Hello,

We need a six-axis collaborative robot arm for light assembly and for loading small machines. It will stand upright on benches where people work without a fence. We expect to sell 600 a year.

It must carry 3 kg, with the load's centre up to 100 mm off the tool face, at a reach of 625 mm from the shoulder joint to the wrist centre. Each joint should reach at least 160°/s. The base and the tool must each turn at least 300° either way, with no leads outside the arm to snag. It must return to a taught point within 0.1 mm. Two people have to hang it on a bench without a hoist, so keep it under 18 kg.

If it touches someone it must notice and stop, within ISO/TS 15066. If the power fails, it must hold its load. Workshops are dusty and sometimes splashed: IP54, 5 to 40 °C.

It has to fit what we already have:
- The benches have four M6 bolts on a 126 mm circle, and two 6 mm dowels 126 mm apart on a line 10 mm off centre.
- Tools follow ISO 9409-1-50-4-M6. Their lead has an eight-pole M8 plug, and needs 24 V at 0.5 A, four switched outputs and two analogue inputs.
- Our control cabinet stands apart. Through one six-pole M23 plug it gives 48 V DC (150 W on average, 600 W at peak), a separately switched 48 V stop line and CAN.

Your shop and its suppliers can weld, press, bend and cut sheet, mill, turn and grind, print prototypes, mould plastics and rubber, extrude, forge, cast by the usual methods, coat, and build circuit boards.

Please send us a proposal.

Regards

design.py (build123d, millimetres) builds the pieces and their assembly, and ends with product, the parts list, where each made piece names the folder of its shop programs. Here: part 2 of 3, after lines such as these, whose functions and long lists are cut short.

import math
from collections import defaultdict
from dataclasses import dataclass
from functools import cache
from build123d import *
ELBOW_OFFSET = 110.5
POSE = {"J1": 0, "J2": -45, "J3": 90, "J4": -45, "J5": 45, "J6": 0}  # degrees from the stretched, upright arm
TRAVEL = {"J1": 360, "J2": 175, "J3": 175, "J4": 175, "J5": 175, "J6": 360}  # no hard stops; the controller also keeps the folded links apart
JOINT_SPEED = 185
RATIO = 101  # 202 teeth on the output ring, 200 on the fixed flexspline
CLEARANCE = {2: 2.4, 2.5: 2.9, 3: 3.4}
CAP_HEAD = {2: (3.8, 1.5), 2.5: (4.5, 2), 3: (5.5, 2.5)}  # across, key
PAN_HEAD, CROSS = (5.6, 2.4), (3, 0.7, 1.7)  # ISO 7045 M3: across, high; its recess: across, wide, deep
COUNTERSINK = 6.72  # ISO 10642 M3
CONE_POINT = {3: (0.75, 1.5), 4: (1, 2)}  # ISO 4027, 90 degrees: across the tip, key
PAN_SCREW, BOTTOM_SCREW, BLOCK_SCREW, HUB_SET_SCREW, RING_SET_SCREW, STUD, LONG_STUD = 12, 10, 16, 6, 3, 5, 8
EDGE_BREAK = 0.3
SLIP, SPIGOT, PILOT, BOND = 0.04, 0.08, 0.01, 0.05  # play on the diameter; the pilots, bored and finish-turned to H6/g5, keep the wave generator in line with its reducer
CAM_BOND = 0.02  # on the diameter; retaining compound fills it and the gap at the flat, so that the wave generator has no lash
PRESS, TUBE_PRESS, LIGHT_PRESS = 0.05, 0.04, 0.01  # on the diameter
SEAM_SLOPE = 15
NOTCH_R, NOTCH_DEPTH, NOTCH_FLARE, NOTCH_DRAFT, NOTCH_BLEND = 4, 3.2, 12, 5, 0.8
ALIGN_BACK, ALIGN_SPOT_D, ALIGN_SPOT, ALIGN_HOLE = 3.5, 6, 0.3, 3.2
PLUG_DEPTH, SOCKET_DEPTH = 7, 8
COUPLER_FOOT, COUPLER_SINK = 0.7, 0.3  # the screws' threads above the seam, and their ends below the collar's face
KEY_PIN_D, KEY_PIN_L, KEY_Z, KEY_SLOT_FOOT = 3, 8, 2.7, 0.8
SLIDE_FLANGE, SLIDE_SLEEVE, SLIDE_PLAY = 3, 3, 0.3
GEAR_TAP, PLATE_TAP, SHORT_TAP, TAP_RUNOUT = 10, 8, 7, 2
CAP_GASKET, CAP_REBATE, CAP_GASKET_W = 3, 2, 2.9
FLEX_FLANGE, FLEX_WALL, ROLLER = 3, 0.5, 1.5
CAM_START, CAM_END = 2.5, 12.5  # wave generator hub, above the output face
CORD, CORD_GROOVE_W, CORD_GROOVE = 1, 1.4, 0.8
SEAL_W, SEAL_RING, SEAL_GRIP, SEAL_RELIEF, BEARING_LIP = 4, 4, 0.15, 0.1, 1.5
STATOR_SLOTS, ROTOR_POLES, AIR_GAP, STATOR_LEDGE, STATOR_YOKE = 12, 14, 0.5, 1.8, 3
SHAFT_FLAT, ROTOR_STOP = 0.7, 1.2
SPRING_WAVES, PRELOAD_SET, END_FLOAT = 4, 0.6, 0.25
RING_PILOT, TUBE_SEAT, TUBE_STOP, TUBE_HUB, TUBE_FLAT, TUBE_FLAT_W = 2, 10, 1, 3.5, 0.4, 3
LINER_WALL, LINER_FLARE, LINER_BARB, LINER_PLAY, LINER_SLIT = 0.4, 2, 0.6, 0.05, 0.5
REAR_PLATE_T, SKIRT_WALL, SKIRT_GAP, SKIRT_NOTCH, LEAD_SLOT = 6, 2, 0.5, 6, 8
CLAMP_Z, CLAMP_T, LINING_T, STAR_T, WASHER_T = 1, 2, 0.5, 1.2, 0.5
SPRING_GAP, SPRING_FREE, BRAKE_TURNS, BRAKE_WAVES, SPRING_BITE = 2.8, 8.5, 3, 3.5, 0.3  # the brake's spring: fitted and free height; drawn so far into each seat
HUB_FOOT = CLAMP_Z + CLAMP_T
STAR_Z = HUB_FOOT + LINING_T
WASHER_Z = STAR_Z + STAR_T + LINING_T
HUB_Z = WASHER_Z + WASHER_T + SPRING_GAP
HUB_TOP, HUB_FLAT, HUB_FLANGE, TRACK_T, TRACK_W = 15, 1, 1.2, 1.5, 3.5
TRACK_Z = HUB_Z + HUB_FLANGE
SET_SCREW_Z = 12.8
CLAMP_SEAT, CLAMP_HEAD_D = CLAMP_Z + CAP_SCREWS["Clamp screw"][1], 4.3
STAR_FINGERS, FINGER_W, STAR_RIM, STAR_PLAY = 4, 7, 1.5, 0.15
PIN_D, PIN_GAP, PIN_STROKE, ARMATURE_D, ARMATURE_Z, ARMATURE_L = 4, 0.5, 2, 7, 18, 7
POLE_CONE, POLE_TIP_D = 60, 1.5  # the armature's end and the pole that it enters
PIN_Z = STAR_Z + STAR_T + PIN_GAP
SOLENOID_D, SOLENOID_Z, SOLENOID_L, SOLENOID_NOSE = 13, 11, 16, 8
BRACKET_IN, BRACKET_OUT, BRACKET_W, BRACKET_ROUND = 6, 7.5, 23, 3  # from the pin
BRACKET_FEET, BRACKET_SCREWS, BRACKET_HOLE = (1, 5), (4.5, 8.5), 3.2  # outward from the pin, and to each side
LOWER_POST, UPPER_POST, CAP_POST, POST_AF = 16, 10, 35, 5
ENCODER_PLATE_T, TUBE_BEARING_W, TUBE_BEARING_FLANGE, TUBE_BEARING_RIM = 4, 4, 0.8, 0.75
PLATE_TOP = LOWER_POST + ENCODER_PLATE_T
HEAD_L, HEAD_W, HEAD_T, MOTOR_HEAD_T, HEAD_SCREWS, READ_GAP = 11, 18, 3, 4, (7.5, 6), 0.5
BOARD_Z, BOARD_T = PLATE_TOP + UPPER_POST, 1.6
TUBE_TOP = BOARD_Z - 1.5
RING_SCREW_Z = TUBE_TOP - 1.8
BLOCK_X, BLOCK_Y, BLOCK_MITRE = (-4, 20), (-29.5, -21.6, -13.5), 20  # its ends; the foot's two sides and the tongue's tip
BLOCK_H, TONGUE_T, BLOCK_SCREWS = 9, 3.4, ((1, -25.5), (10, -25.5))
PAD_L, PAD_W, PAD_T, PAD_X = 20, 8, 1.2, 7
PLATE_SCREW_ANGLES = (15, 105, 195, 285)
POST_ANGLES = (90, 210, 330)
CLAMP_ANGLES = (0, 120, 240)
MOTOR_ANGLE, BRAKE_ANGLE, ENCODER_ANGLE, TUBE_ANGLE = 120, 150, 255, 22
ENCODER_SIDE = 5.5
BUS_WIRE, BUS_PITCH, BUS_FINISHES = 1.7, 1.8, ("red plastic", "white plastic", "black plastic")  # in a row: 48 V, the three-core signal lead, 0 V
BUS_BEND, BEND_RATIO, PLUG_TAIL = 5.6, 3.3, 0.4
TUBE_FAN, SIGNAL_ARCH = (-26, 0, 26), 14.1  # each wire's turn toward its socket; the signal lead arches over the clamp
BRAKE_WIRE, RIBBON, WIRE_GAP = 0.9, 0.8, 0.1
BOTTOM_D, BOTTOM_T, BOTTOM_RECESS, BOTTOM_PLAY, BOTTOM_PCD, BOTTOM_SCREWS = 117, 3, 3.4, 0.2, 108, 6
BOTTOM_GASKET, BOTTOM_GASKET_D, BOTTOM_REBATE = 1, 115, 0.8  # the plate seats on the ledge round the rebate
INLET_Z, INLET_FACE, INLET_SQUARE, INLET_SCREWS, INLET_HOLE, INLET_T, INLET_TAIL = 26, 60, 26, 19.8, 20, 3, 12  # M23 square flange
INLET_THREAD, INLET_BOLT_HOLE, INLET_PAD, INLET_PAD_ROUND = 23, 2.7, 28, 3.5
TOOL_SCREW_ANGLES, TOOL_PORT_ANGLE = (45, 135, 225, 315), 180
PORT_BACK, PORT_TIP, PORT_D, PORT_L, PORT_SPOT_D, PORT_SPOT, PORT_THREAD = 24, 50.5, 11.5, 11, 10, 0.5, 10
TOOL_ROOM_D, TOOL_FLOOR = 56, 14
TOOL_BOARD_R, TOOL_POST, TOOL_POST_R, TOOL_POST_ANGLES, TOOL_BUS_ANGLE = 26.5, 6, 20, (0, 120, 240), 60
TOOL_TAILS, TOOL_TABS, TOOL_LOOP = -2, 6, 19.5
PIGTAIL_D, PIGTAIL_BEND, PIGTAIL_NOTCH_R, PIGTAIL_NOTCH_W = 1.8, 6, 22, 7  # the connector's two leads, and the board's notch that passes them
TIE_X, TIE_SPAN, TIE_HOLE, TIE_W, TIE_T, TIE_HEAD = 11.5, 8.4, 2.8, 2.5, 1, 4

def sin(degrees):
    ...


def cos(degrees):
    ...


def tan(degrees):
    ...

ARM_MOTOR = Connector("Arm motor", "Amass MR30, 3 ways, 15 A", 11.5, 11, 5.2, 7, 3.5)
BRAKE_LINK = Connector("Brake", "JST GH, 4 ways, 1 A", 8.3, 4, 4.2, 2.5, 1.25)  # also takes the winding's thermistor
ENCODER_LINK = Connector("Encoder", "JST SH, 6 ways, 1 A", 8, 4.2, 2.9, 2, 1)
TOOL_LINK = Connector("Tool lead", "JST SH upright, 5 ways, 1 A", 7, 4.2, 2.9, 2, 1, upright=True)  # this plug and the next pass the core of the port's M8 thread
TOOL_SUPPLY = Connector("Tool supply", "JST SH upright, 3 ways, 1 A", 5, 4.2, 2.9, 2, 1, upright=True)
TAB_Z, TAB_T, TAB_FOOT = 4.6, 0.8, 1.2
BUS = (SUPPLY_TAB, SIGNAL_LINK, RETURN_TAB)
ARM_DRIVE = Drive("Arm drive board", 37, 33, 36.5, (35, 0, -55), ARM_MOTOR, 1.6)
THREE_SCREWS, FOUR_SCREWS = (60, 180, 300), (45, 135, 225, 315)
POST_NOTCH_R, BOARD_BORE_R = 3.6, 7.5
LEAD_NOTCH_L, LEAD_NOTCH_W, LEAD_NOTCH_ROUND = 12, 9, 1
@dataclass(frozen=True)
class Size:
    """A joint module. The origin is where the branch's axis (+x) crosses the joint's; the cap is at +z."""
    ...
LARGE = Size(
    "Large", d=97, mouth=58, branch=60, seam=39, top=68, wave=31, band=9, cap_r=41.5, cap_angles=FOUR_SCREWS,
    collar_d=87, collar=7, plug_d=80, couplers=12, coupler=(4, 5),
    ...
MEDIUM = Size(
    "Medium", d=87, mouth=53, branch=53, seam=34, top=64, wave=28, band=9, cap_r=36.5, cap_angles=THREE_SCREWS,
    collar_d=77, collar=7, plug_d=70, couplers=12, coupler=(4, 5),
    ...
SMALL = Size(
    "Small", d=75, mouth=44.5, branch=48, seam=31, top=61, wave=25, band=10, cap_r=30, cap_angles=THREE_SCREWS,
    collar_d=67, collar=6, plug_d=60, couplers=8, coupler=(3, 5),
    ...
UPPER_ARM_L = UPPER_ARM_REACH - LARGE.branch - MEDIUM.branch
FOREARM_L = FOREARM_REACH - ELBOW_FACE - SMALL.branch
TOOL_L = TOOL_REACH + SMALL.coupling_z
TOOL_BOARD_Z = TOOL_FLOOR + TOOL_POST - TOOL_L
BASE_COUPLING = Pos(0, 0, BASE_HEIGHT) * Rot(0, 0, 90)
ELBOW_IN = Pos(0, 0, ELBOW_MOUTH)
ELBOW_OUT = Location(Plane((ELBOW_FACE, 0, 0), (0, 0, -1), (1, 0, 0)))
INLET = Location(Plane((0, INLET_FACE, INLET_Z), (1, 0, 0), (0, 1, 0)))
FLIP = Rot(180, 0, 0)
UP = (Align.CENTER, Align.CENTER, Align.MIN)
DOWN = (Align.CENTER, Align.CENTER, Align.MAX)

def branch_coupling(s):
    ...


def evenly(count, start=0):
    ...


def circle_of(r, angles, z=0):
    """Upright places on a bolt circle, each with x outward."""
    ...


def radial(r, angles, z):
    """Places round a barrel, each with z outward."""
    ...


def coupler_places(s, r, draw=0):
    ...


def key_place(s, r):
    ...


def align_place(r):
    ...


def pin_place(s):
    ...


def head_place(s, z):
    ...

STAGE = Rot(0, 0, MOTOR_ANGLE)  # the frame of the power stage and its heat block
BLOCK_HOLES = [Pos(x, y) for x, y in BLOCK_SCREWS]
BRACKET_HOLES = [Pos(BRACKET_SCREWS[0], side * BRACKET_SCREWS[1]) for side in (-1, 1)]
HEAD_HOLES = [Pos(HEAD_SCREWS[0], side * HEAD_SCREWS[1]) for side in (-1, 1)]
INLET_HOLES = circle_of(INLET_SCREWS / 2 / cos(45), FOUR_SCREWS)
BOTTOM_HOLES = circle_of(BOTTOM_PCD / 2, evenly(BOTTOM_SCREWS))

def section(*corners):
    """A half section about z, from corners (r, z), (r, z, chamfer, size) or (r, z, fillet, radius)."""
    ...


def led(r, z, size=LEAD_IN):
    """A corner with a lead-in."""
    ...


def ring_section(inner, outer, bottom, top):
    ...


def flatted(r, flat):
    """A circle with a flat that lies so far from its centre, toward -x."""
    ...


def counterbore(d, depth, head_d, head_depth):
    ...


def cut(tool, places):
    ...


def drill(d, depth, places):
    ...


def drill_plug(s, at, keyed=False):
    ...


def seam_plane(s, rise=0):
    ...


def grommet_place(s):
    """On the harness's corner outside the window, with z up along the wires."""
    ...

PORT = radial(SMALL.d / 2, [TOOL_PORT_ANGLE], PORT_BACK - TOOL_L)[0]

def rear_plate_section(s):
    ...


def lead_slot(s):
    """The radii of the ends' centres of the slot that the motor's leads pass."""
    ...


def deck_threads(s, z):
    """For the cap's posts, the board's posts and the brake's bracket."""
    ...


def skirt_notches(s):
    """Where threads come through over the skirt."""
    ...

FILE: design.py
def make_rear_plate(s):
    """Carries the rear bearing, the posts and the cap; its skirt centres it in the housing's bore for the stator."""
    with BuildPart() as plate:
        revolve(rear_plate_section(s))
        revolve(ring_section(s.hub_r, s.stator_d / 2 - SKIRT_WALL, s.rear_z, s.seat_z), mode=Mode.SUBTRACT)
        with BuildSketch(Plane.XY.offset(s.stack_top)):
            with Locations(Rot(0, 0, MOTOR_ANGLE)):
                SlotArc(Edge.make_line(*[(r, 0) for r in lead_slot(s)]), LEAD_SLOT)
        extrude(amount=s.deck - s.stack_top, mode=Mode.SUBTRACT)
        drill(SKIRT_NOTCH, s.seat_z - s.stack_top, skirt_notches(s))
        drill(CLEARANCE[3], REAR_PLATE_T, circle_of(s.plate_screw_r, PLATE_SCREW_ANGLES, s.deck))
        drill(3, REAR_PLATE_T, deck_threads(s, s.deck))
    return plate.part


def output_flange_section(s):
    plug, tip, shoulder = (s.plug_d - SPIGOT) / 2, s.coupling_z - PLUG_DEPTH, s.coupling_z + s.collar
    pilot, seal, top, hub_z = (s.ring_d + PILOT) / 2, s.nose_r + SEAL_RING, s.output_z + RING_PILOT, s.tube_z - TUBE_STOP
    return section(
        led(s.pocket_r, tip), led(plug, tip), (plug, shoulder), (s.collar_d / 2, shoulder), led(s.collar_d / 2, top), led(pilot, top), (pilot, s.output_z),
        led(seal, s.output_z), (seal, s.output_z - SEAL_W), led(s.tube_d / 2, s.output_z - SEAL_W), (s.tube_d / 2, s.tube_z),
        (s.tube_bore / 2, s.tube_z), led(s.tube_bore / 2, hub_z), (s.pocket_r, hub_z))


def make_output_flange(s):
    shoulder = s.coupling_z + s.collar
    with BuildPart() as flange:
        revolve(output_flange_section(s))
        revolve(ring_section(s.tube_d / 2 + TUBE_HUB, s.pocket_r, s.tube_z - TUBE_STOP, shoulder), mode=Mode.SUBTRACT)
        drill(CLEARANCE[3], s.output_z - shoulder, circle_of(s.ring_pcd / 2, evenly(s.ring_screws), s.output_z))
        drill_plug(s, Pos(0, 0, s.coupling_z))
    return flange.part


def cable_tube_section(s):
    """Shields the harness from the rotor, and carries the output angle back to the encoder."""
    bore, stock, seat, journal = s.tube_bore / 2, s.tube_stock / 2, (s.tube_d + TUBE_PRESS) / 2, (s.tube_d + LIGHT_PRESS) / 2
    seat_top, journal_z, end = s.output_z - SEAL_W + 1, s.deck + LOWER_POST - 2, s.deck + TUBE_TOP
    return section(
        (bore, s.tube_z), led(seat, s.tube_z, EDGE_BREAK), (seat, seat_top), (stock, seat_top + 1), (stock, journal_z - 1), (journal, journal_z),
        led(journal, end, EDGE_BREAK), led(bore, end, EDGE_BREAK))


def make_cable_tube(s):
    with BuildPart() as tube:
        revolve(cable_tube_section(s))
        with Locations((TUBE_FLAT - s.tube_d / 2, 0, s.deck + RING_SCREW_Z)):  # for the encoder ring's set screw
            Box(2, s.tube_d, TUBE_FLAT_W, align=(Align.MAX, Align.CENTER, Align.CENTER), mode=Mode.SUBTRACT)
    return tube.part


def brake_hub_section(s):
    """The clutch lies under the flange; the encoder's ring and the set screw are above it."""
    return section(
        (s.seat_r, HUB_FOOT), led(s.boss_r, HUB_FOOT, EDGE_BREAK), (s.boss_r, HUB_Z), (s.track_r, HUB_Z), (s.track_r, TRACK_Z),
        (s.boss_r, TRACK_Z), led(s.boss_r, HUB_TOP, EDGE_BREAK), led(s.seat_r, HUB_TOP, EDGE_BREAK))


def make_brake_hub(s):
    with BuildPart() as hub:
        revolve(brake_hub_section(s))
        with Locations((HUB_FLAT - s.boss_r, 0, HUB_Z)):  # keys the pressure washer
            Box(2, 2 * s.boss_r, HUB_Z, align=(Align.MAX, Align.CENTER, Align.MAX), mode=Mode.SUBTRACT)
        cut(counterbore(CLEARANCE[2], HUB_TOP - HUB_FOOT, CLAMP_HEAD_D, HUB_TOP - CLAMP_SEAT), circle_of(s.clamp_screw_r, CLAMP_ANGLES, HUB_TOP))
        drill(2.5, s.boss_r - s.seat_r + 1, radial(s.boss_r, [180], SET_SCREW_Z))
    return hub.part


def make_brake_star(s):
    """The pin falls between its fingers. Between its linings it slips at 81, 43 or 17 N m at the joint, by size: above the rated torque, and under the peak."""
    root, tip = s.track_r + STAR_RIM, s.pin_r + 0.2
    with BuildPart() as star:
        with BuildSketch() as plan:
            with PolarLocations(0, STAR_FINGERS):
                Rectangle(tip + 1, FINGER_W, align=(Align.MIN, Align.CENTER))
            Circle(tip, mode=Mode.INTERSECT)
            Circle(root)
            fillet([v for v in plan.vertices() if abs(math.hypot(v.X, v.Y) - root) < 0.01], 0.8)
            Circle(s.boss_r + STAR_PLAY, mode=Mode.SUBTRACT)
        extrude(amount=STAR_T)
    return star.part


def make_clamp_ring(s):
    """Its flat takes the brake's torque from the shaft."""
    with BuildPart() as ring:
        with BuildSketch():
            Circle(s.track_r)
            add(flatted(s.journal_d / 2 + STAR_PLAY, s.seat_r - SHAFT_FLAT + STAR_PLAY), mode=Mode.SUBTRACT)
        extrude(amount=CLAMP_T)
        drill(2, CLAMP_T, circle_of(s.clamp_screw_r, CLAMP_ANGLES, CLAMP_T))
    return ring.part


def make_pressure_washer(s):
    """Turns with the hub, so that the wave spring rubs on nothing."""
    with BuildPart() as washer:
        with BuildSketch():
            Circle(s.track_r)
            add(flatted(s.boss_r + STAR_PLAY, s.boss_r - HUB_FLAT + STAR_PLAY), mode=Mode.SUBTRACT)
        extrude(amount=WASHER_T)
    return washer.part


def make_brake_bracket():
    """Bridges the star, and holds the solenoid's nose just above it. The origin is under the pin, and x points outward."""
    front, side = BRACKET_FEET
    with BuildPart() as bracket:
        with BuildSketch():
            with Locations(((BRACKET_OUT - BRACKET_IN) / 2, 0)):
                RectangleRounded(BRACKET_IN + BRACKET_OUT, BRACKET_W, BRACKET_ROUND)
        extrude(amount=SOLENOID_Z)
        with Locations((front, 0)):
            Box(2 * BRACKET_IN, BRACKET_W, PIN_Z, align=(Align.MAX, Align.CENTER, Align.MIN), mode=Mode.SUBTRACT)
        Box(2 * BRACKET_OUT, 2 * side, PIN_Z, align=UP, mode=Mode.SUBTRACT)
        drill(SOLENOID_NOSE, SOLENOID_Z, [Pos(0, 0, SOLENOID_Z)])
        drill(BRACKET_HOLE, SOLENOID_Z, [hole * Pos(0, 0, SOLENOID_Z) for hole in BRACKET_HOLES])
    return bracket.part


def block_outline():
    """Corners (y, z) of the heat block's extrusion: a foot, and a tongue that reaches in over the encoder's ring."""
    back, front, tip = BLOCK_Y
    return [(back, 0), (front, 0), (front, BLOCK_H - TONGUE_T), (tip, BLOCK_H - TONGUE_T), (tip, BLOCK_H), (back, BLOCK_H)]


def make_heat_block():
    """Leads the transistors' heat from a gap pad into the encoder plate, and so by the aluminium posts to the housing. The mitre clears a cap post."""
    start, end = BLOCK_X
    with BuildPart() as block:
        with BuildSketch(Plane.YZ.offset(start)):
            Polygon(*block_outline(), align=None)
        extrude(amount=end - start)
        split(bisect_by=Plane((end, BLOCK_Y[-1], 0), z_dir=(cos(BLOCK_MITRE), -sin(BLOCK_MITRE), 0)), keep=Keep.BOTTOM)
        with Locations(*[hole * Pos(0, 0, BLOCK_H) for hole in BLOCK_HOLES]):
            CounterSinkHole(CLEARANCE[3] / 2, COUNTERSINK / 2, counter_sink_angle=90)
    return block.part


def block_threads(s):
    return [STAGE * hole * Pos(0, 0, ENCODER_PLATE_T) for hole in BLOCK_HOLES if s.drive is ARM_DRIVE]


def lead_notch(connector, place):
    """Where a thick lead comes up behind its plug."""
    with BuildSketch() as notch:
        with Locations(Pos(0, 0, -BOARD_T) * place * Pos(connector.plug + 0.5, 0)):
            RectangleRounded(LEAD_NOTCH_L, LEAD_NOTCH_W, LEAD_NOTCH_ROUND, align=(Align.MIN, Align.CENTER))
    return notch.sketch


def make_encoder_plate(s):
    """Carries the tube's bearing, both read heads and, under an arm drive, the heat block. Its notch under the board's lets the bus plugs up from the window."""
    r = s.drive.post_r + 3.5
    with BuildPart() as plate:
        with BuildSketch():
            Circle(r)
            with Locations(Rot(0, 0, BRAKE_ANGLE)):
                SlotCenterPoint((r + 5, 0), (s.pin_r, 0), SOLENOID_D + 0.6, mode=Mode.SUBTRACT)
            if s.cap_r - POST_NOTCH_R < r:
                for angle in s.cap_angles:
                    with Locations(Rot(0, 0, angle)):
                        SlotCenterPoint((r + 5, 0), (s.cap_r, 0), 2 * POST_NOTCH_R, mode=Mode.SUBTRACT)
            add(lead_notch(*drive_sockets(s.drive)["branch Signal"]), mode=Mode.SUBTRACT)
            Circle((s.tube_bearing_d - LIGHT_PRESS) / 2, mode=Mode.SUBTRACT)
        extrude(amount=ENCODER_PLATE_T)
        drill(CLEARANCE[3], ENCODER_PLATE_T, circle_of(s.drive.post_r, POST_ANGLES, ENCODER_PLATE_T))
        drill(CLEARANCE[2], ENCODER_PLATE_T, [head_place(s, ENCODER_PLATE_T) * hole for hole in HEAD_HOLES])
        drill(3, ENCODER_PLATE_T, block_threads(s))
    return plate.part


def edge_socket(drive, connector, angle, bend, side=0):
    """A socket whose lead comes up past the board's edge and bends in to its plug."""
    rise = math.sqrt(drive.lead_r**2 - side**2)
    return Rot(0, 0, angle) * Pos(round(rise - bend - PLUG_TAIL - connector.plug, 1), side, BOARD_T)


def bus_reach(port, connector):
    """From the tail of a bus plug to where its wire passes the board."""
    return SIGNAL_ARCH if port == "tube" and not connector.blade else BUS_BEND + PLUG_TAIL


def row_offset(turn):
    return BUS_PITCH * ((turn < 0) - (turn > 0))


def bus_sockets(port, row, turns):
    """The bus wires pass the board in a row, and fan out to their sockets."""
    return {f"{port} {c.name}": (c, row * Pos(0, row_offset(turn)) * Rot(0, 0, turn) * Pos(-bus_reach(port, c) - c.plug, 0, BOARD_T)) for c, turn in zip(BUS, turns)}


def drive_sockets(drive):
    """Each socket's connector and place on the board."""
    return {
        **bus_sockets("branch", Pos(drive.lead_r, 0), drive.branch_fan),
        **bus_sockets("tube", Rot(0, 0, TUBE_ANGLE), TUBE_FAN),
        "motor": (drive.motor, edge_socket(drive, drive.motor, MOTOR_ANGLE, BEND_RATIO * drive.motor_wire, -drive.motor.spare * drive.motor.pitch / 2)),
        "brake": (BRAKE_LINK, edge_socket(drive, BRAKE_LINK, BRAKE_ANGLE, BEND_RATIO * BRAKE_WIRE)),
        "motor encoder": (ENCODER_LINK, edge_socket(drive, ENCODER_LINK, ENCODER_ANGLE, BEND_RATIO * RIBBON, -ENCODER_SIDE)),
        "output encoder": (ENCODER_LINK, edge_socket(drive, ENCODER_LINK, ENCODER_ANGLE, BEND_RATIO * RIBBON, ENCODER_SIDE)),
    }


TOOL_BUS = Rot(0, 0, TOOL_BUS_ANGLE)
PIGTAILS = {TOOL_LINK: Pos(17.5, 11.2), TOOL_SUPPLY: Pos(5.5, 9.8) * Rot(0, 0, 90)}  # where their sockets stand beside the bus, well away from the port
TOOL_SOCKETS = {
    **{f"tube {c.name}": (c, TOOL_BUS * Pos(TOOL_TAILS - c.plug, row * TOOL_TABS, BOARD_T)) for row, c in enumerate(BUS, -1)},
    **{c.name: (c, TOOL_BUS * place * Pos(c.level, 0, BOARD_T + c.depth) * Rot(0, -90, 0)) for c, place in PIGTAILS.items()},
}
TIE_HOLES = [TOOL_BUS * Pos(TIE_X, side * TIE_SPAN / 2, BOARD_T) for side in (-1, 1)]
BOARD_HOLE, MOTOR_PIN_HOLE, MOTOR_PINS = 3.2, 1.9, 13.2  # the arm motor's socket has its pins so far behind its mouth


def make_drive_board(drive):
    with BuildPart() as board:
        with BuildSketch():
            Circle(drive.r)
            Circle(BOARD_BORE_R, mode=Mode.SUBTRACT)
            for angle in THREE_SCREWS:  # round the cap posts
                with Locations(Rot(0, 0, angle)):
                    SlotCenterPoint((drive.r + 5, 0), (drive.notch_r, 0), 2 * POST_NOTCH_R, mode=Mode.SUBTRACT)
            for lead in ("branch Signal", "motor"):
                add(lead_notch(*drive_sockets(drive)[lead]), mode=Mode.SUBTRACT)
        extrude(amount=BOARD_T)
        drill(BOARD_HOLE, BOARD_T, circle_of(drive.post_r, POST_ANGLES, BOARD_T))
        if drive is ARM_DRIVE:
            drill(MOTOR_PIN_HOLE, BOARD_T, [drive_sockets(drive)["motor"][1] * Pos(-MOTOR_PINS, k * ARM_MOTOR.pitch) for k in (-1, 0, 1)])
    return board.part

def make_tool_board():
    with BuildPart() as board:
        with BuildSketch():
            Circle(TOOL_BOARD_R)
            with Locations(Rot(0, 0, TOOL_PORT_ANGLE)):
                SlotCenterPoint((TOOL_BOARD_R + 5, 0), (PIGTAIL_NOTCH_R, 0), PIGTAIL_NOTCH_W, mode=Mode.SUBTRACT)
        extrude(amount=BOARD_T)
        drill(BOARD_HOLE, BOARD_T, circle_of(TOOL_POST_R, TOOL_POST_ANGLES, BOARD_T))
        drill(TIE_HOLE, BOARD_T, TIE_HOLES)
    return board.part


# ---------------------------------------------------------------- Bought units inside the joints


def make_ring(inner, outer, height):
    with BuildPart() as ring:
        revolve(ring_section(inner, outer, 0, height))
    return ring.part


def cord_radii(s):
    """The middles of the O-rings on the flexspline's flange and on the circular spline."""
    return s.gear_screw_r - 5, s.ring_pcd / 2 - 2.75


def cord_groove(r, z):
    return ring_section(r - CORD_GROOVE_W / 2, r + CORD_GROOVE_W / 2, z, z + CORD_GROOVE)


def make_flexspline(s):
    r, under, end = s.flex_d / 2, s.gear_z - FLEX_FLANGE, s.output_z + 0.5
    diaphragm = under + 1.5
    with BuildPart() as hat:
        revolve(section(
            (r - FLEX_WALL, end), (r, end), (r, diaphragm - FLEX_WALL), (s.race_r + 0.5, diaphragm - FLEX_WALL), (s.race_r + 0.5, under),
            (s.gear_d / 2, under), led(s.gear_d / 2, s.gear_z, EDGE_BREAK), (s.ring_d / 2, s.gear_z), (s.ring_d / 2, diaphragm), (r - FLEX_WALL, diaphragm)))
        revolve(cord_groove(cord_radii(s)[0], s.gear_z - CORD_GROOVE), mode=Mode.SUBTRACT)
        drill(CLEARANCE[3], FLEX_FLANGE, circle_of(s.gear_screw_r, evenly(s.gear_screws), s.gear_z))
    return hat.part


def make_circular_spline(s):
    top = s.output_z + s.ring_l
    with BuildPart() as ring:
        revolve(section((s.flex_d / 2 + 0.1, s.output_z), led(s.ring_d / 2, s.output_z, EDGE_BREAK), (s.ring_d / 2, top), (s.flex_d / 2 + 0.1, top)))
        revolve(cord_groove(cord_radii(s)[1], s.output_z), mode=Mode.SUBTRACT)
        drill(CLEARANCE[3], s.ring_l, circle_of(s.ring_pcd / 2, evenly(s.ring_screws), top))
    return ring.part


def make_wave_generator(s):
    """The oval cam with its thin ball bearing, drawn round."""
    z, r, hub = s.output_z, s.flex_d / 2 - FLEX_WALL - 0.05, s.seat_r + 4
    with BuildPart() as cam:
        revolve(section((0, z + CAM_START), (hub, z + CAM_START), (hub, z + 0.5), (r, z + 0.5), (r, z + s.ring_l + 0.5), (hub, z + s.ring_l + 0.5), (hub, z + CAM_END), (0, z + CAM_END)))
        extrude(Pos(0, 0, z) * flatted(s.seat_r, s.seat_r - SHAFT_FLAT + CAM_BOND), CAM_END, mode=Mode.SUBTRACT)
    return cam.part


def raceway(s, r):
    """Corners up the crossed rollers' V, and the bearing's bottom and top."""
    top = s.gear_z - FLEX_FLANGE
    middle = top - s.race_l / 2
    return [(r, middle - ROLLER), (r + ROLLER, middle), (r, middle + ROLLER)], top - s.race_l, top


def make_output_bearing_outer(s):
    r = s.race_r + 0.03
    vee, bottom, top = raceway(s, r)
    with BuildPart() as ring:
        revolve(section((r, bottom), *vee, (r, top), (s.gear_d / 2, top), led(s.gear_d / 2, bottom, EDGE_BREAK)))
        drill(CLEARANCE[3], s.race_l, circle_of(s.gear_screw_r, evenly(s.gear_screws), top))
    return ring.part


def make_output_bearing_inner(s):
    r, bore, face = s.race_r - 0.03, s.flex_d / 2 + 1, s.output_z + s.ring_l
    vee, _, top = raceway(s, r)
    with BuildPart() as ring:
        revolve(section((bore, face), (r, face), *vee, (r, top - 0.5), (bore, top - 0.5)))
        drill(3, GEAR_TAP, circle_of(s.ring_pcd / 2, evenly(s.ring_screws), face + GEAR_TAP))
    return ring.part


def make_stator(s):
    bore, r = s.stator_bore / 2, s.stator_d / 2
    inner, outer = max(bore, s.hub_r) + 1, r - STATOR_YOKE  # the end turns clear the rotor and the bearing's hub
    with BuildPart() as stator:
        revolve(section(
            (bore, 0), (inner, 0), (inner, -s.end_turns), (outer, -s.end_turns), (outer, 0), (r, 0), (r, s.stack),
            (outer, s.stack), (outer, s.stack + s.end_turns), (inner, s.stack + s.end_turns), (inner, s.stack), (bore, s.stack)))
        with Locations((0, 0, s.stack / 2)):
            with PolarLocations(outer / 2, STATOR_SLOTS, 180 / STATOR_SLOTS):
                Box(outer + 1, 1.5, s.stack + 2 * s.end_turns, mode=Mode.SUBTRACT)
    return stator.part


def make_magnet_rotor(s):
    r = s.stator_bore / 2 - AIR_GAP
    with BuildPart() as rotor:
        revolve(ring_section(s.body_r + BOND / 2, r, 0, s.stack))
        with PolarLocations(r, ROTOR_POLES):
            Box(3, 0.8, s.stack, align=UP, mode=Mode.SUBTRACT)
    return rotor.part


def make_bearing_ring(bore, outside, width, outer, flanged=False):
    """One ring of a ball bearing; the outer one takes in the balls and shields."""
    inner, r = bore / 2, outside / 2
    land, under, rim = inner + 0.32 * (r - inner), width - TUBE_BEARING_FLANGE, r + TUBE_BEARING_RIM
    lip = [(r, under), (rim, under), (rim, width)] if flanged else [led(r, width, EDGE_BREAK)]
    with BuildPart() as ring:
        if outer:
            revolve(section((land + 0.25, 0), led(r, 0, EDGE_BREAK), *lip, (land + 0.25, width)))
        else:
            revolve(section(led(inner, 0, EDGE_BREAK), (land, 0), (land, width), led(inner, width, EDGE_BREAK)))
    return ring.part


def make_rotor_bearing(s, outer):
    return make_bearing_ring(s.journal_d, s.bearing_d, s.bearing_w, outer)


def make_tube_bearing(s, outer):
    return make_bearing_ring(s.tube_d, s.tube_bearing_d, TUBE_BEARING_W, outer, flanged=True)


def make_motor_ring(s):
    return make_ring(s.boss_r + BOND / 2, s.track_r, TRACK_T)


def make_lip_seal(r):
    """A radial shaft seal for a shaft of radius r, with its lip toward +z; drawn free, so rim and lip stand proud."""
    outer = r + SEAL_RING + SEAL_GRIP
    with BuildPart() as seal:
        revolve(section((r + 0.4, 0), led(outer, 0, EDGE_BREAK), (outer, SEAL_W), (outer - 1, SEAL_W), (outer - 1, 1), (r + 1.4, 1), (r + 1.2, SEAL_W - 0.8), (r - SEAL_GRIP, SEAL_W - 1.4)))
    return seal.part


def make_cable_liner(s):
    """Keeps the harness off the metal, from the flange's hub to the top of the tube. It curls up at its slit to go in, and its small flare springs out."""
    r, foot, top = s.tube_bore / 2 - LINER_PLAY, s.tube_z - TUBE_STOP, s.deck + TUBE_TOP
    with BuildPart() as liner:
        revolve(section((r - LINER_WALL, foot - LINER_WALL, fillet, 1.5 * LINER_WALL), (r + LINER_FLARE, foot - LINER_WALL), (r + LINER_FLARE, foot),
                        led(r, foot, LINER_WALL), (r, top), (r + LINER_BARB, top), (r, top + 1.5 * LINER_WALL), (r - LINER_WALL, top + 1.5 * LINER_WALL)))
        Box(s.tube_bore, LINER_SLIT, 2 * s.d, align=(Align.MIN, Align.CENTER, Align.CENTER), mode=Mode.SUBTRACT)
    return liner.part


def make_o_ring(r):
    with BuildPart() as ring:
        Torus(r, CORD / 2)
    return ring.part


def make_circlip(s):
    r, thick = s.clip[0] / 2, s.clip[1]
    with BuildPart() as clip:
        with BuildSketch():
            Circle(r + 2.4)
            Circle(r, mode=Mode.SUBTRACT)
            Rectangle(r + 3, 2, align=(Align.MIN, Align.CENTER), mode=Mode.SUBTRACT)
        extrude(amount=-thick)
    return clip.part


def preload_spring(s):
    """Radii, thickness, gap and squeeze. It preloads the rotor's bearings, and goes solid under the wave generator's peak thrust."""
    return s.bearing_d / 2 - 2.3, s.bearing_d / 2 - 0.2, s.preload_t, s.preload_t + END_FLOAT, PRELOAD_SET


def brake_spring_radii(s):
    return s.boss_r + 0.3, s.track_r - 0.2


def make_brake_spring(s):
    """A crest-to-crest wave spring, drawn fitted. It is squeezed by 5.7, so the stack's tolerance and the linings' wear each change its force by under 5 %."""
    rise, steps = s.brake_t + 0.02, round(8 * BRAKE_WAVES * BRAKE_TURNS)
    swing = SPRING_GAP + 2 * SPRING_BITE - BRAKE_TURNS * rise - s.brake_t

    def height(turn):
        low, high = (min(max(level / (BRAKE_TURNS - 1), 0), 1) for level in (turn - 1, turn))
        return rise * turn + swing * (low + (high - low) * (1 - cos(360 * BRAKE_WAVES * turn)) / 2) - SPRING_BITE

    turns = [BRAKE_TURNS * k / steps for k in range(steps + 1)]
    rims = [Edge.make_spline([(r * cos(360 * turn), r * sin(360 * turn), height(turn)) for turn in turns], parameters=turns) for r in brake_spring_radii(s)]
    with BuildPart() as spring:
        add(Solid.extrude(Face.make_surface_from_curves(*rims), (0, 0, s.brake_t)))
    return spring.part


def make_brake_lining(s):
    return make_ring(s.boss_r + STAR_PLAY, s.track_r, LINING_T)


def make_wave_spring(inner, outer, thickness, gap, squeeze):
    """Drawn free: higher than the gap that it is pressed into."""
    swing, angles = (gap + squeeze - thickness) / 2, evenly(8 * SPRING_WAVES)
    rims = [Edge.make_spline([(r * cos(a), r * sin(a), swing * (1 + cos(SPRING_WAVES * a)) - squeeze / 2) for a in angles], periodic=True, parameters=[*angles, 360])
            for r in (inner, outer)]
    with BuildPart() as spring:
        add(Solid.extrude(Face.make_surface_from_curves(*rims), (0, 0, thickness)))
    return spring.part


def make_solenoid():
    """Its threaded steel nose guides the pin to the star's very face. The cone pole keeps up its pull at the far end of the stroke."""
    nose, r, top = SOLENOID_NOSE / 2, SOLENOID_D / 2, SOLENOID_Z + SOLENOID_L
    with BuildPart() as solenoid:
        revolve(section((0, PIN_Z), led(nose, PIN_Z), (nose, SOLENOID_Z), (r, SOLENOID_Z), led(r, top), (0, top)))
        revolve(plunger_section(0.05, PIN_STROKE), mode=Mode.SUBTRACT)
    return solenoid.part


def plunger_section(play=0, stroke=0):
    pin, armature, top = PIN_D / 2 + play, ARMATURE_D / 2 + play, ARMATURE_Z + ARMATURE_L
    tip, cone_z = POLE_TIP_D / 2 + play, top - (ARMATURE_D - POLE_TIP_D) / 2 / tan(POLE_CONE / 2)
    return section((0, PIN_Z), (pin, PIN_Z), (pin, ARMATURE_Z - stroke), (armature, ARMATURE_Z - stroke), (armature, cone_z), (tip, top), (0, top))


def make_brake_pin():
    """Drawn pulled in, as when the joint is live. 
    The motor eases the star off it before it is pulled."""
    with BuildPart() as pin:
        revolve(plunger_section())
    return pin.part


def make_gap_pad():
    """Drawn free; the board squeezes it by a sixth."""
    with BuildPart() as pad:
        Box(PAD_L, PAD_W, PAD_T, align=UP)
    return pad.part


def make_cable_tie():
    """Drawn tight round the wires and the board."""
    inside = BOARD_T + BUS_WIRE
    with BuildPart() as tie:
        with BuildSketch(Plane.YZ):
            with Locations((0, inside / 2)):
                RectangleRounded(TIE_SPAN + TIE_T, inside + 2 * TIE_T, 1.5 * TIE_T)
                RectangleRounded(TIE_SPAN - TIE_T, inside, TIE_T / 2, mode=Mode.SUBTRACT)
        extrude(amount=TIE_W / 2, both=True)
        with Locations((0, (TIE_SPAN - TIE_T) / 2, BOARD_T)):
            Box(TIE_HEAD, TIE_HEAD, TIE_HEAD, align=(Align.CENTER, Align.MIN, Align.MIN))
    return tie.part


def make_output_ring(s):
    """The absolute encoder's magnetic track on its hub."""
    bore, hub, foot, track = s.tube_d / 2 + SLIP / 2, s.tube_d / 2 + TUBE_HUB, PLATE_TOP + TUBE_BEARING_FLANGE, PLATE_TOP + HEAD_T + READ_GAP
    with BuildPart() as ring:
        revolve(section(
            led(bore, foot, EDGE_BREAK), (bore + 0.75, foot), (bore + 0.75, foot + 0.5), (hub, foot + 0.5), (hub, track), (s.track_r, track),
            (s.track_r, track + 1.5), (hub, track + 1.5), (hub, TUBE_TOP), (bore, TUBE_TOP)))
        drill(2.5, TUBE_HUB + 1, radial(hub, [180], RING_SCREW_Z))
    return ring.part


def make_read_head(hole, thickness):
    with BuildPart() as head:
        with BuildSketch():
            RectangleRounded(HEAD_L, HEAD_W, 1.5, align=(Align.MIN, Align.CENTER))
            with Locations(*HEAD_HOLES):
                Circle(hole / 2, mode=Mode.SUBTRACT)
        extrude(amount=thickness)
    return head.part


def plug_nose(c, grip=0):
    """The plug's section; one cut corner is its key."""
    with BuildSketch(Plane.YZ) as nose:
        with Locations((0, c.height / 2)):
            Rectangle(c.width - 2.4 + grip, c.height - 0.8 + grip)
        chamfer(nose.vertices().group_by(Axis.Y)[-1].sort_by(Axis.X)[-1], c.height / 4)
    return nose.sketch


def make_socket(c):
    with BuildPart() as socket:
        Box(c.depth, c.width, c.height, align=(Align.MAX, Align.CENTER, Align.MIN))
        extrude(plug_nose(c), c.depth - 1.2, dir=(-1, 0, 0), mode=Mode.SUBTRACT)
    return socket.part


def make_plug(c):
    with BuildPart() as plug:
        with Locations((0, 0, c.level)):
            Box(c.plug, c.width - 2, c.height - 0.4, align=(Align.MIN, Align.CENTER, Align.CENTER))
        extrude(plug_nose(c, PRESS), c.engaged, dir=(-1, 0, 0))
    return plug.part


def make_tab(c):
    """Stands on edge; the two legs under its foot are left out."""
    length, width = c.blade
    low, high = TAB_Z - width / 2, TAB_Z + width / 2
    with BuildPart() as tab:
        extrude(section((-c.depth, 0), (0, 0), (0, TAB_FOOT), (-length, TAB_FOOT), (-length, low), led(0, low), led(0, high), (-c.depth, high)), TAB_T / 2, both=True)
    return tab.part


def make_receptacle(c):
    """A crimped receptacle in its sleeve."""
    length, width = c.blade
    with BuildPart() as receptacle:
        with BuildSketch(Plane.YZ.offset(-length)):
            with Locations((0, TAB_Z)):
                RectangleRounded(c.width, c.height, 0.8)
        extrude(amount=length + c.plug)
        with Locations((0, 0, TAB_Z)):
            Box(2 * length, TAB_T - PRESS, width, align=(Align.MAX, Align.CENTER, Align.CENTER), mode=Mode.SUBTRACT)
    return receptacle.part


def make_post(length, stud):
    with BuildPart() as post:
        with BuildSketch():
            RegularPolygon(POST_AF / 2, 6, major_radius=False, rotation=30)
        extrude(amount=length)
        Cylinder(1.5, stud, align=DOWN)
        drill(3, post_thread(length), [Pos(0, 0, length)])
    return post.part


def post_thread(length):
    return min(length - 1, 9)


def make_base_connector():
    r, tail = INLET_THREAD / 2, INLET_HOLE / 2 - 0.1
    with BuildPart() as connector:
        with BuildSketch():
            RectangleRounded(INLET_SQUARE, INLET_SQUARE, 3)
            with Locations(*INLET_HOLES):
                Circle(INLET_BOLT_HOLE / 2, mode=Mode.SUBTRACT)
        extrude(amount=INLET_T)
        revolve(section((0, -INLET_TAIL), led(tail, -INLET_TAIL), (tail, 0), (10.5, 0), (10.5, 7), (r, 7), led(r, 15), (9, 15), (9, 7), (0, 7)))
        with PolarLocations(5, 6):
            Cylinder(1, 13, align=UP)
    return connector.part


def make_tool_connector():
    """An M8 socket with eight contacts; the origin is on its seat."""
    tip, r = PORT_TIP - SMALL.d / 2 + PORT_SPOT, PORT_D / 2
    with BuildPart() as connector:
        revolve(section(
            (0, -PORT_THREAD), led(4, -PORT_THREAD), (4, 0), (4.8, 0), (4.8, 0.8), (3.6, 0.8), (3.6, tip - PORT_L), led(r, tip - PORT_L, 0.8), led(r, tip, 0.8),
            (4, tip), (4, tip - 5), (2.8, tip - 5), (2.8, tip - 1), (0, tip - 1)))
        drill(0.7, 3, circle_of(1.8, evenly(7), tip - 1) + [Pos(0, 0, tip - 1)])
    return connector.part


def cut_key_socket(af, top, depth):
    with BuildSketch(Plane.XY.offset(top)) as hexagon:
        RegularPolygon(af / 2, 6, major_radius=False)
    extrude(hexagon.sketch, -depth, mode=Mode.SUBTRACT)


def make_cap_screw(d, length):
    head, key = CAP_HEAD[d]
    with BuildPart() as screw:
        revolve(section((0, -length), (d / 2, -length), (d / 2, 0), (head / 2, 0), led(head / 2, d, d / 10), (0, d)))
        cut_key_socket(key, d, d / 2)
    return screw.part


def make_pan_screw():
    (head, high), (across, wide, deep) = PAN_HEAD, CROSS
    with BuildPart() as screw:
        revolve(section((0, -PAN_SCREW), (1.5, -PAN_SCREW), (1.5, 0), (head / 2, 0), (head / 2, high, fillet, high / 2), (0, high)))
        for plane in (Plane.XZ, Plane.YZ):
            with BuildSketch(plane):
                Polygon((-across / 2, high), (-wide / 2, high - deep), (wide / 2, high - deep), (across / 2, high), align=None)
            extrude(amount=wide / 2, both=True, mode=Mode.SUBTRACT)
    return screw.part


def cone_length(d):
    return (d - CONE_POINT[d][0]) / 2


def make_coupling_screw(d, length):
    tip, key = CONE_POINT[d]
    with BuildPart() as screw:
        revolve(section((0, -length), (tip / 2, -length), (d / 2, cone_length(d) - length), led(d / 2, 0, EDGE_BREAK), (0, 0)))
        cut_key_socket(key, 0, d / 2)
    return screw.part


def make_key_pin():
    with BuildPart() as pin:
        revolve(section((0, 0), led(KEY_PIN_D / 2, 0, EDGE_BREAK), led(KEY_PIN_D / 2, KEY_PIN_L, EDGE_BREAK), (0, KEY_PIN_L)))
    return pin.part


def make_countersunk_screw(length):
    with BuildPart() as screw:
        revolve(section((0, -length), (1.5, -length), (1.5, 1.5 - COUNTERSINK / 2), (COUNTERSINK / 2, 0), (0, 0)))
        cut_key_socket(2, 0, 1.1)
    return screw.part


def make_set_screw(length):
    with BuildPart() as screw:
        revolve(section((0, -length), led(1.25, -length, EDGE_BREAK), (1.25, 0), (0, 0)))
        cut_key_socket(1.3, 0, 1.5)
    return screw.part


# ---------------------------------------------------------------- The arm in its pose


def module_on(coupling, s, joint):
    """The frames of the output and the housing of a module whose plug sits in a coupling."""
    output = coupling * Pos(0, 0, -s.coupling_z)
    return output, output * Rot(0, 0, POSE[joint] + 180 * (joint == "J1"))


def module_over(coupling, s, joint):
    """The same for a module whose branch is that coupling."""
    housing = coupling * branch_coupling(s).inverse()
    return housing * Rot(0, 0, POSE[joint] + 180 * (joint == "J3")), housing


OUT_1, J1 = module_on(BASE_COUPLING, LARGE, "J1")
OUT_2, J2 = module_on(J1 * branch_coupling(LARGE), LARGE, "J2")
UPPER_ARM = J2 * branch_coupling(LARGE)
OUT_3, J3 = module_over(UPPER_ARM * Pos(0, 0, UPPER_ARM_L) * FLIP, MEDIUM, "J3")
ELBOW = OUT_3 * Pos(0, 0, -ELBOW_OFFSET)
FOREARM = ELBOW * ELBOW_OUT
OUT_4, J4 = module_over(FOREARM * Pos(0, 0, FOREARM_L) * FLIP, SMALL, "J4")
OUT_5, J5 = module_over(OUT_4 * Pos(0, 0, SMALL.coupling_z), SMALL, "J5")
OUT_6, J6 = module_over(OUT_5 * Pos(0, 0, SMALL.coupling_z), SMALL, "J6")
TOOL = OUT_6 * Pos(0, 0, SMALL.coupling_z)


@dataclass(frozen=True)
class Module:
    name: str
    size: Size
    frame: Location
    output: Location
    case_body: str
    output_body: str


MODULES = M1, M2, M3, M4, M5, M6 = (
    Module("J1", LARGE, J1, OUT_1, "shoulder", "base"),
    Module("J2", LARGE, J2, OUT_2, "upper arm", "shoulder"),
    Module("J3", MEDIUM, J3, OUT_3, "upper arm", "forearm"),
    Module("J4", SMALL, J4, OUT_4, "forearm", "wrist 1"),
    Module("J5", SMALL, J5, OUT_5, "wrist 1", "wrist 2"),
    Module("J6", SMALL, J6, OUT_6, "wrist 2", "tool"),
)
LINKS = ("base", "shoulder", "upper arm", "forearm", "wrist 1", "wrist 2", "tool")

PLACES, BODIES = defaultdict(list), {link: [] for link in LINKS}
JOINS, JOINTS, STOPS, COUPLES, DRIVES, ORDER, CABLES = [], [], [], [], [], [], []


def put(piece, body, *places):
    """Places copies of a piece on a body, and gives their names."""
    names = [f"{piece}-{len(PLACES[piece]) + k + 1}" for k in range(len(places))]
    PLACES[piece] += places
    BODIES.setdefault(body, []).extend(names)
    return names


def join(first, second, how):
    JOINS.append([first[0], second[0], how])


def xyz(vector):
    return [round(v, 4) + 0 for v in vector]


def heading(frame, local):
    return (frame * Pos(local)).position - frame.position


def step(names, frame, travel):
    """A step of the order: the copies come along the frame's z, from below if travel is negative."""
    return {"put": names, "from": xyz(heading(frame, (0, 0, math.copysign(1, travel)))), "travel": abs(travel)}


def group(name, steps, frame, travel):
    """Builds a subassembly aside, and puts it in."""
    return [{"group": name, "steps": steps}, step([f"@{name}"], frame, travel)]


def screws(piece, body, frame, places, travel):
    """One step for screws that are parallel."""
    return step(put(piece, body, *[frame * p for p in places]), frame * places[0], travel)


def bearing(name, inner_body, outer_body, place, shaft, seat):
    inner, outer = put(f"{name} inner", inner_body, place), put(f"{name} outer", outer_body, place)
    join(inner, shaft, "press")
    if seat:
        join(outer, seat, "press")
    return inner + outer


def socket_with_plug(connector, body, place, board):
    """The steps that solder a socket on and, later, push its plug home."""
    socket, plug = put(f"{connector.name} socket", body, place), put(f"{connector.name} plug", body, place)
    join(socket, board, "solder")
    join(plug, socket, "press")  # a latch or a dimple holds it, and is not drawn
    if connector.upright:
        return step(socket, place * Rot(0, 90, 0), 15), step(plug, place * Rot(0, 90, 0), 30)
    return step(socket, place, 15), {"put": plug, "path": [xyz(heading(place, way)) for way in ((connector.engaged + 0.2, 0, 0), (0, 0, 40))]}


def fit_motor(m, housing):
    s, at, case, rotor, size = m.size, m.frame, m.case_body, f"{m.name} rotor", m.size.name
    shaft = put(f"{size} rotor shaft", rotor, at)
    front = bearing(f"{size} rotor bearing", rotor, case, at * Pos(0, 0, s.front_z), shaft, None)
    rear = bearing(f"{size} rotor bearing", rotor, case, at * Pos(0, 0, s.rear_z), shaft, None)
    seal = put(f"{size} shaft seal", case, at * Pos(0, 0, s.gear_z + SEAL_W) * FLIP)
    stator = put(f"{size} stator", case, at * Pos(0, 0, s.stack_z))
    magnets = put(f"{size} magnet rotor", rotor, at * Pos(0, 0, s.stack_z))
    join(seal, housing, "press")
    join(stator, housing, "glue")
    join(magnets, shaft, "glue")
    DRIVES.append({"joint": m.name, "by": stator + magnets, "rated": s.rated, "peak": s.peak, "speed": JOINT_SPEED, "brake": True})
    return shaft, [
        step(stator, at, 80),
        *group(rotor, [{"put": shaft}, step(magnets, at, -80), step(front, at, -55), step(rear, at, 40)], at, 125),
        step(put(f"{size} preload spring", case, at * Pos(0, 0, s.rear_z + s.bearing_w)), at, 45),
        step(put(f"{size} rear plate", case, at), at, 55),
        screws("Plate screw", case, at, circle_of(s.plate_screw_r, PLATE_SCREW_ANGLES, s.deck), 45),
        step(seal, at, -50)]


def fit_reducer(m, shaft):
    s, at, out, case, moved, rotor, size = m.size, m.frame, m.output, m.case_body, m.output_body, f"{m.name} rotor", m.size.name
    hat, ring, cam = put(f"{size} flexspline", case, at), put(f"{size} circular spline", moved, out), put(f"{size} wave generator", rotor, at)
    races = put(f"{size} output bearing outer", case, at) + put(f"{size} output bearing inner", moved, out)
    cords = [step(put(f"{size} rear O-ring", case, at * Pos(0, 0, s.gear_z - CORD_GROOVE / 2)), at, 10),
             step(put(f"{size} front O-ring", moved, out * Pos(0, 0, s.output_z + CORD_GROOVE / 2)), at, -10)]
    clip = put(f"{size} circlip", rotor, at * Pos(0, 0, s.output_z + CAM_START))
    flange, tube = put(f"{size} output flange", moved, out), put(f"{size} cable tube", moved, at)
    seal = put(f"{size} nose seal", moved, out * Pos(0, 0, s.output_z - SEAL_W))
    liner = put(f"{size} cable liner", moved, out)
    join(liner, tube, "snap")
    join(cam, shaft, "glue")  # it cures once the reducer is screwed down; flat and circlip back it up
    join(clip, shaft, "snap")
    join(tube, flange, "press")
    join(seal, flange, "press")
    rides = LINKS.index(case) > LINKS.index(moved)  # at J1 and J2 the housing turns, and the output stands
    COUPLES.append({"follows": rotor, "drive": m.name, "ratio": -RATIO if rides else RATIO, "between": cam + (hat if rides else ring), "unit": True})
    return tube, [
        *group(f"{m.name} reducer", [{"put": hat + ring + cam + races}, *cords], at, -50), step(clip, at, -15),
        screws(s.gear_screw, case, at, [p * FLIP for p in circle_of(s.gear_screw_r, evenly(s.gear_screws), s.gear_z - FLEX_FLANGE - s.race_l)], 45),
        *group(f"{m.name} output", [{"put": flange}, step(seal, at, 15), step(tube, at, 25), step(liner, at, -130)], at, -125),
        screws("Output screw", moved, out, [p * FLIP for p in circle_of(s.ring_pcd / 2, evenly(s.ring_screws), s.coupling_z + s.collar)], 40),
        step(put(f"{size} slide ring", moved, out * Pos(0, 0, -s.mouth - SLIDE_FLANGE)), at, -25)]


def fit_brake(m):
    """The clutch is pressed shut in a nest that centres its rings, screwed up and tried on a torque gauge."""
    s, at, case, size = m.size, m.frame * Pos(0, 0, m.size.deck), m.case_body, m.size.name
    rotor, brake, pin = f"{m.name} rotor", f"{m.name} brake pin", at * pin_place(s)
    hub, track = put(f"{size} brake hub", rotor, at), put(f"{size} motor encoder ring", rotor, at * Pos(0, 0, TRACK_Z))
    clutch = (("brake spring", WASHER_Z + WASHER_T), ("pressure washer", WASHER_Z), ("brake lining", WASHER_Z - LINING_T),
              ("brake star", STAR_Z), ("brake lining", HUB_FOOT), ("clamp ring", CLAMP_Z))
    solenoid = put("Brake solenoid", case, pin) + put("Brake pin", brake, pin)
    join(track, hub, "glue")
    JOINTS.append({"name": brake, "type": "slide", "on": case, "moves": brake, "at": xyz(pin.position), "axis": xyz(heading(at, (0, 0, -1))),
                   "range": [0, PIN_STROKE], "holds_by": solenoid})
    STOPS.extend({"joint": brake, "at": end, "between": solenoid} for end in (0, PIN_STROKE))
    return [
        *group(f"{m.name} brake", [
            {"put": hub}, *(step(put(f"{size} {piece}", rotor, at * Pos(0, 0, z)), at, -12) for piece, z in clutch),
            screws("Clamp screw", rotor, at, circle_of(s.clamp_screw_r, CLAMP_ANGLES, CLAMP_SEAT), 20), step(track, at, 10)], at, 40),
        screws("Hub set screw", rotor, at, radial(s.seat_r - SHAFT_FLAT + HUB_SET_SCREW, [180], SET_SCREW_Z), 45),
        *group(f"{m.name} solenoid", [{"put": put("Brake bracket", case, pin)}, step(solenoid, at, 15)], at, 40),
        screws("Bracket screw", case, pin * Pos(0, 0, SOLENOID_Z), BRACKET_HOLES, 40)]


def fit_heat_block(m):
    at, case = m.frame * Pos(0, 0, m.size.deck + PLATE_TOP) * STAGE, m.case_body
    squeeze = PAD_T - (UPPER_POST - BLOCK_H)
    block, pad = put("Heat block", case, at), put("Gap pad", case, at * Pos(PAD_X, BLOCK_Y[-1] - PAD_W / 2, BLOCK_H - squeeze / 2))
    join(pad, block, "glue")
    return [step(block, at, 20), screws("Block screw", case, at * Pos(0, 0, BLOCK_H), BLOCK_HOLES, 25), step(pad, at, 10)]


def fit_encoders(m, tube):
    s, at, case, size = m.size, m.frame * Pos(0, 0, m.size.deck), m.case_body, m.size.name
    plate = put(f"{size} encoder plate", case, at * Pos(0, 0, LOWER_POST))
    rings = bearing(f"{size} tube bearing", m.output_body, case, at * Pos(0, 0, PLATE_TOP + TUBE_BEARING_FLANGE - TUBE_BEARING_W), tube, plate)
    return [
        screws("Lower post", case, at, circle_of(s.drive.post_r, POST_ANGLES), 40),
        *group(f"{m.name} encoders", [
            {"put": plate}, step(rings, at, 10),
            step(put("Motor read head", case, at * head_place(s, LOWER_POST - MOTOR_HEAD_T)), at, -15), step(put("Output read head", case, at * head_place(s, PLATE_TOP)), at, 15),
            screws("Head screw", case, at, [head_place(s, PLATE_TOP + HEAD_T) * hole for hole in HEAD_HOLES], 15)], at, 35),
        step(put(f"{size} output encoder ring", m.output_body, at), at, 20),
        screws("Ring set screw", m.output_body, at, radial(s.tube_d / 2 - TUBE_FLAT + RING_SET_SCREW, [180], RING_SCREW_Z), 45),
        screws("Upper post", case, at, circle_of(s.drive.post_r, POST_ANGLES, PLATE_TOP), 25),
        *(fit_heat_block(m) if s.drive is ARM_DRIVE else [])]


def board_place(m):
    return m.frame * Pos(0, 0, m.size.deck + BOARD_Z)


def build_module(m):
    """Builds a joint module aside. Gives the steps that fit the lead in its branch, and those that close it once the arm is coupled."""
    s, at, case = m.size, m.frame, m.case_body
    parent, child = sorted((case, m.output_body), key=LINKS.index)
    axis = {"type": "hinge", "at": xyz(at.position), "axis": xyz(heading(at, (0, 0, 1)))}
    JOINTS.append({"name": m.name, "on": parent, "moves": child, **axis, "range": [side * TRAVEL[m.name] - POSE[m.name] for side in (-1, 1)]})
    JOINTS.append({"name": f"{m.name} rotor", "on": case, "moves": f"{m.name} rotor", **axis})
    housing = put(f"{s.name} housing", case, at)
    shaft, motor = fit_motor(m, housing)
    tube, reducer = fit_reducer(m, shaft)
    grommet, board = put("Harness grommet", case, at * grommet_place(s)), put(s.drive.name, case, board_place(m))
    join(grommet, housing, "snap")
    sockets, plugs = zip(*[socket_with_plug(c, case, board_place(m) * place, board) for c, place in drive_sockets(s.drive).values()])
    branch_plugs, tube_plugs, own_plugs = plugs[:len(BUS)], plugs[len(BUS):2 * len(BUS)], plugs[2 * len(BUS):]
    ORDER.append({"group": m.name, "steps": [
        {"put": housing}, *motor, *reducer, *fit_brake(m), *fit_encoders(m, tube),
        *group(f"{m.name} board", [{"put": board}, *sockets], at, 20),
        screws("Board screw", case, board_place(m), circle_of(s.drive.post_r, POST_ANGLES, BOARD_T), 20), *own_plugs,
        screws("Cap post", case, at, circle_of(s.cap_r, s.cap_angles, s.deck), 50)]})
    clamp, cap = put("Harness clamp", case, board_place(m) * Rot(0, 0, TUBE_ANGLE)), put(f"{s.name} cap", case, at)
    gasket = put(f"{s.name} cap gasket", case, at * seam_plane(s, CAP_REBATE / cos(SEAM_SLOPE)).location * Pos(0, 0, -CAP_GASKET))
    join(clamp, board, "snap")
    join(gasket, cap, "glue")
    wiring = [*branch_plugs, step(grommet, at * branch_coupling(s), 35)]
    closing = [step(clamp, at, 15), *tube_plugs, *group(f"{m.name} cap", [{"put": cap}, step(gasket, at, -30)], at, 50),
               screws("Cap screw", case, at, circle_of(s.cap_r, s.cap_angles, s.top - NOTCH_DEPTH), 20)]
    return wiring, closing

def screw_coupling(s, at, body, band, keyed):
    if not keyed:
        ORDER.append(screws("Alignment screw", body, at, [align_place(s.d / 2 - ALIGN_SPOT)], 20))
    ORDER.extend(screws("Wrist coupling screw" if s is SMALL else "Arm coupling screw", body, at, [p], 20) for p in coupler_places(s, s.collar_d / 2 - COUPLER_SINK))
    ORDER.append({"put": put(f"{s.name} {band} band", body, at), "in_place": "opened"})  # a closed ring, parked beside the seam and then stretched on


def build_forearm():
    tube, place = put("Forearm", "forearm", FOREARM), FOREARM * key_place(SMALL, SMALL.collar_d / 2 - EDGE_BREAK - KEY_PIN_L)
    pin = put("Key pin", "forearm", place)
    join(pin, tube, "press")
    ORDER.append({"group": "forearm tube", "steps": [{"put": tube}, step(pin, place, 15)]})


def build_tool():
    """The connector's pigtails go through the port one plug at a time, and hang free while it is screwed into the empty flange. The board is lowered past them."""
    flange, board_at = put("Tool flange", "tool", TOOL), TOOL * Pos(0, 0, TOOL_BOARD_Z)
    board = put("Tool board", "tool", board_at)
    sockets, plugs = zip(*[socket_with_plug(c, "tool", board_at * place, board) for c, place in TOOL_SOCKETS.values()])
    tie = put("Cable tie", "tool", board_at * TOOL_BUS * Pos(TIE_X, 0))
    join(tie, board, "tie")
    ORDER.append({"group": "tool end", "steps": [
        {"put": flange}, screws("Tool connector", "tool", TOOL, [PORT * Pos(0, 0, -PORT_SPOT)], 15),
        screws("Tool post", "tool", TOOL, circle_of(TOOL_POST_R, TOOL_POST_ANGLES, TOOL_FLOOR - TOOL_L), 45),
        *group("tool board", [{"put": board}, *sockets, *plugs[:len(BUS)], {"put": tie, "in_place": "tied"}], TOOL, 35),
        screws("Board screw", "tool", board_at, circle_of(TOOL_POST_R, TOOL_POST_ANGLES, BOARD_T), 35), *plugs[len(BUS):]]})


def build_arm():
    ORDER.extend([{"put": put("Base", "base", Pos())}, step(put("Base connector", "base", INLET), INLET, 30),
                  screws("Inlet screw", "base", INLET * Pos(0, 0, INLET_T), INLET_HOLES, 20)])
    wirings, closings = zip(*map(build_module, MODULES))
    build_forearm()
    build_tool()

    def wired(m):
        """Just before a module is coupled, a lead's plugs go in by its empty window, up the notches and into their sockets; the grommet follows.
        The far end is drawn through the next cable tube as the coupling closes. J3 takes the end of J2's lead, while it is held beside the upper arm."""
        ORDER.append({"group": f"{m.name} wired", "steps": [{"put": [f"@{m.name}"]}, *wirings[MODULES.index(m)]]})
        return [f"@{m.name} wired"]

    for link, s, at, travel, body, band in (
            (M1, LARGE, BASE_COUPLING, 30, "base", "joint"),
            (M2, LARGE, J1 * branch_coupling(LARGE), 30, "shoulder", "joint"),
            (put("Upper arm", "upper arm", UPPER_ARM), LARGE, UPPER_ARM, 30, "upper arm", "tube"),
            (M3, MEDIUM, J3 * branch_coupling(MEDIUM), -30, "upper arm", "tube"),
            (put("Elbow", "forearm", ELBOW), MEDIUM, ELBOW * ELBOW_IN, -30, "forearm", "joint"),
            (["@forearm tube"], SMALL, FOREARM, 30, "forearm", "tube"),
            (M4, SMALL, J4 * branch_coupling(SMALL), -30, "forearm", "tube"),
            (M5, SMALL, J5 * branch_coupling(SMALL), -30, "wrist 1", "joint"),
            (M6, SMALL, J6 * branch_coupling(SMALL), -30, "wrist 2", "joint"),
            (["@tool end"], SMALL, TOOL, -30, "tool", "joint")):
        names = wired(link) if isinstance(link, Module) else link
        ORDER.append(step(names, at, travel))
        screw_coupling(s, at, body, band, keyed=at is FOREARM)
    for closing in closings:
        ORDER.extend(closing)
    under = BOTTOM_RECESS - BOTTOM_T
    ORDER.extend([step(put("Bottom gasket", "base", Pos(0, 0, BOTTOM_RECESS + (BOTTOM_REBATE - BOTTOM_GASKET) / 2)), Pos(), -15),
                  step(put("Bottom plate", "base", Pos(0, 0, under)), Pos(), -15),
                  screws("Bottom screw", "base", Pos(0, 0, under), [p * FLIP for p in BOTTOM_HOLES], 20)])


# ---------------------------------------------------------------- Wiring


def stations(body, frame, corners, radius, offset=0, pitch=0):
    """A wire's way round corners in a frame, as body, point and direction.
    It lies offset from the middle of a row that starts out along y; where the row bends edgewise, the bend is wider by its pitch."""
    points, side = [Vector(corner) for corner in corners], Vector(0, 1, 0)
    ways = [(b - a).normalized() for a, b in zip(points, points[1:])]
    along = [(points[0] + side * offset, ways[0])]
    for corner, before, after in zip(points[1:], ways, ways[1:]):
        turn, axis = before.get_angle(after), Axis((0, 0, 0), before.cross(after))
        inward = before.rotate(axis, 90)
        r = radius + pitch * abs(side.dot(inward))
        centre = corner - before * r * tan(turn / 2) + inward * r
        along += [(centre + (side * offset - inward * r).rotate(axis, a), before.rotate(axis, a)) for a in (0, turn / 2, turn)]
        side = side.rotate(axis, turn)
    along.append((points[-1] + side * offset, ways[-1]))
    spaced = [b for a, b in zip([None, *along], along) if a is None or (b[0] - a[0]).length > 0.2]
    return [(body, (frame * Pos(point)).position, heading(frame, way)) for point, way in spaced]


def row_of_wires(body, frame, corners, radius):
    """A leg of the bus: the ways of its three wires."""
    return [stations(body, frame, corners, radius, row * BUS_PITCH) for row in (-1, 0, 1)]


def backward(leg):
    return [[(body, point, -way) for body, point, way in reversed(wire)] for wire in leg]


def lay(wire, d, finish):
    CABLES.append({"d": d, "finish": finish, "through": [[body, xyz(point), xyz(way)] for body, point, way in wire]})


def lay_bus(*legs):
    """Lays the three wires along legs; on the straights between them their row twists."""
    wires = [list(wire) for wire in legs[0]]
    for leg in legs[1:]:
        (body, start, along), (next_body, end, _) = wires[1][-1], leg[1][0]
        side, next_side = wires[2][-1][1] - start, leg[2][0][1] - end
        twist = math.degrees(math.atan2(side.cross(next_side).dot(along), side.dot(next_side)))
        for row, (wire, onward) in enumerate(zip(wires, leg), -1):
            wire += [(body if t < 0.5 else next_body, start + (end - start) * t + side.rotate(Axis((0, 0, 0), along), twist * t) * row, along) for t in (0.2, 0.4, 0.6, 0.8)]
            wire += onward
    for wire, finish in zip(wires, BUS_FINISHES):
        lay(wire, BUS_WIRE, finish)
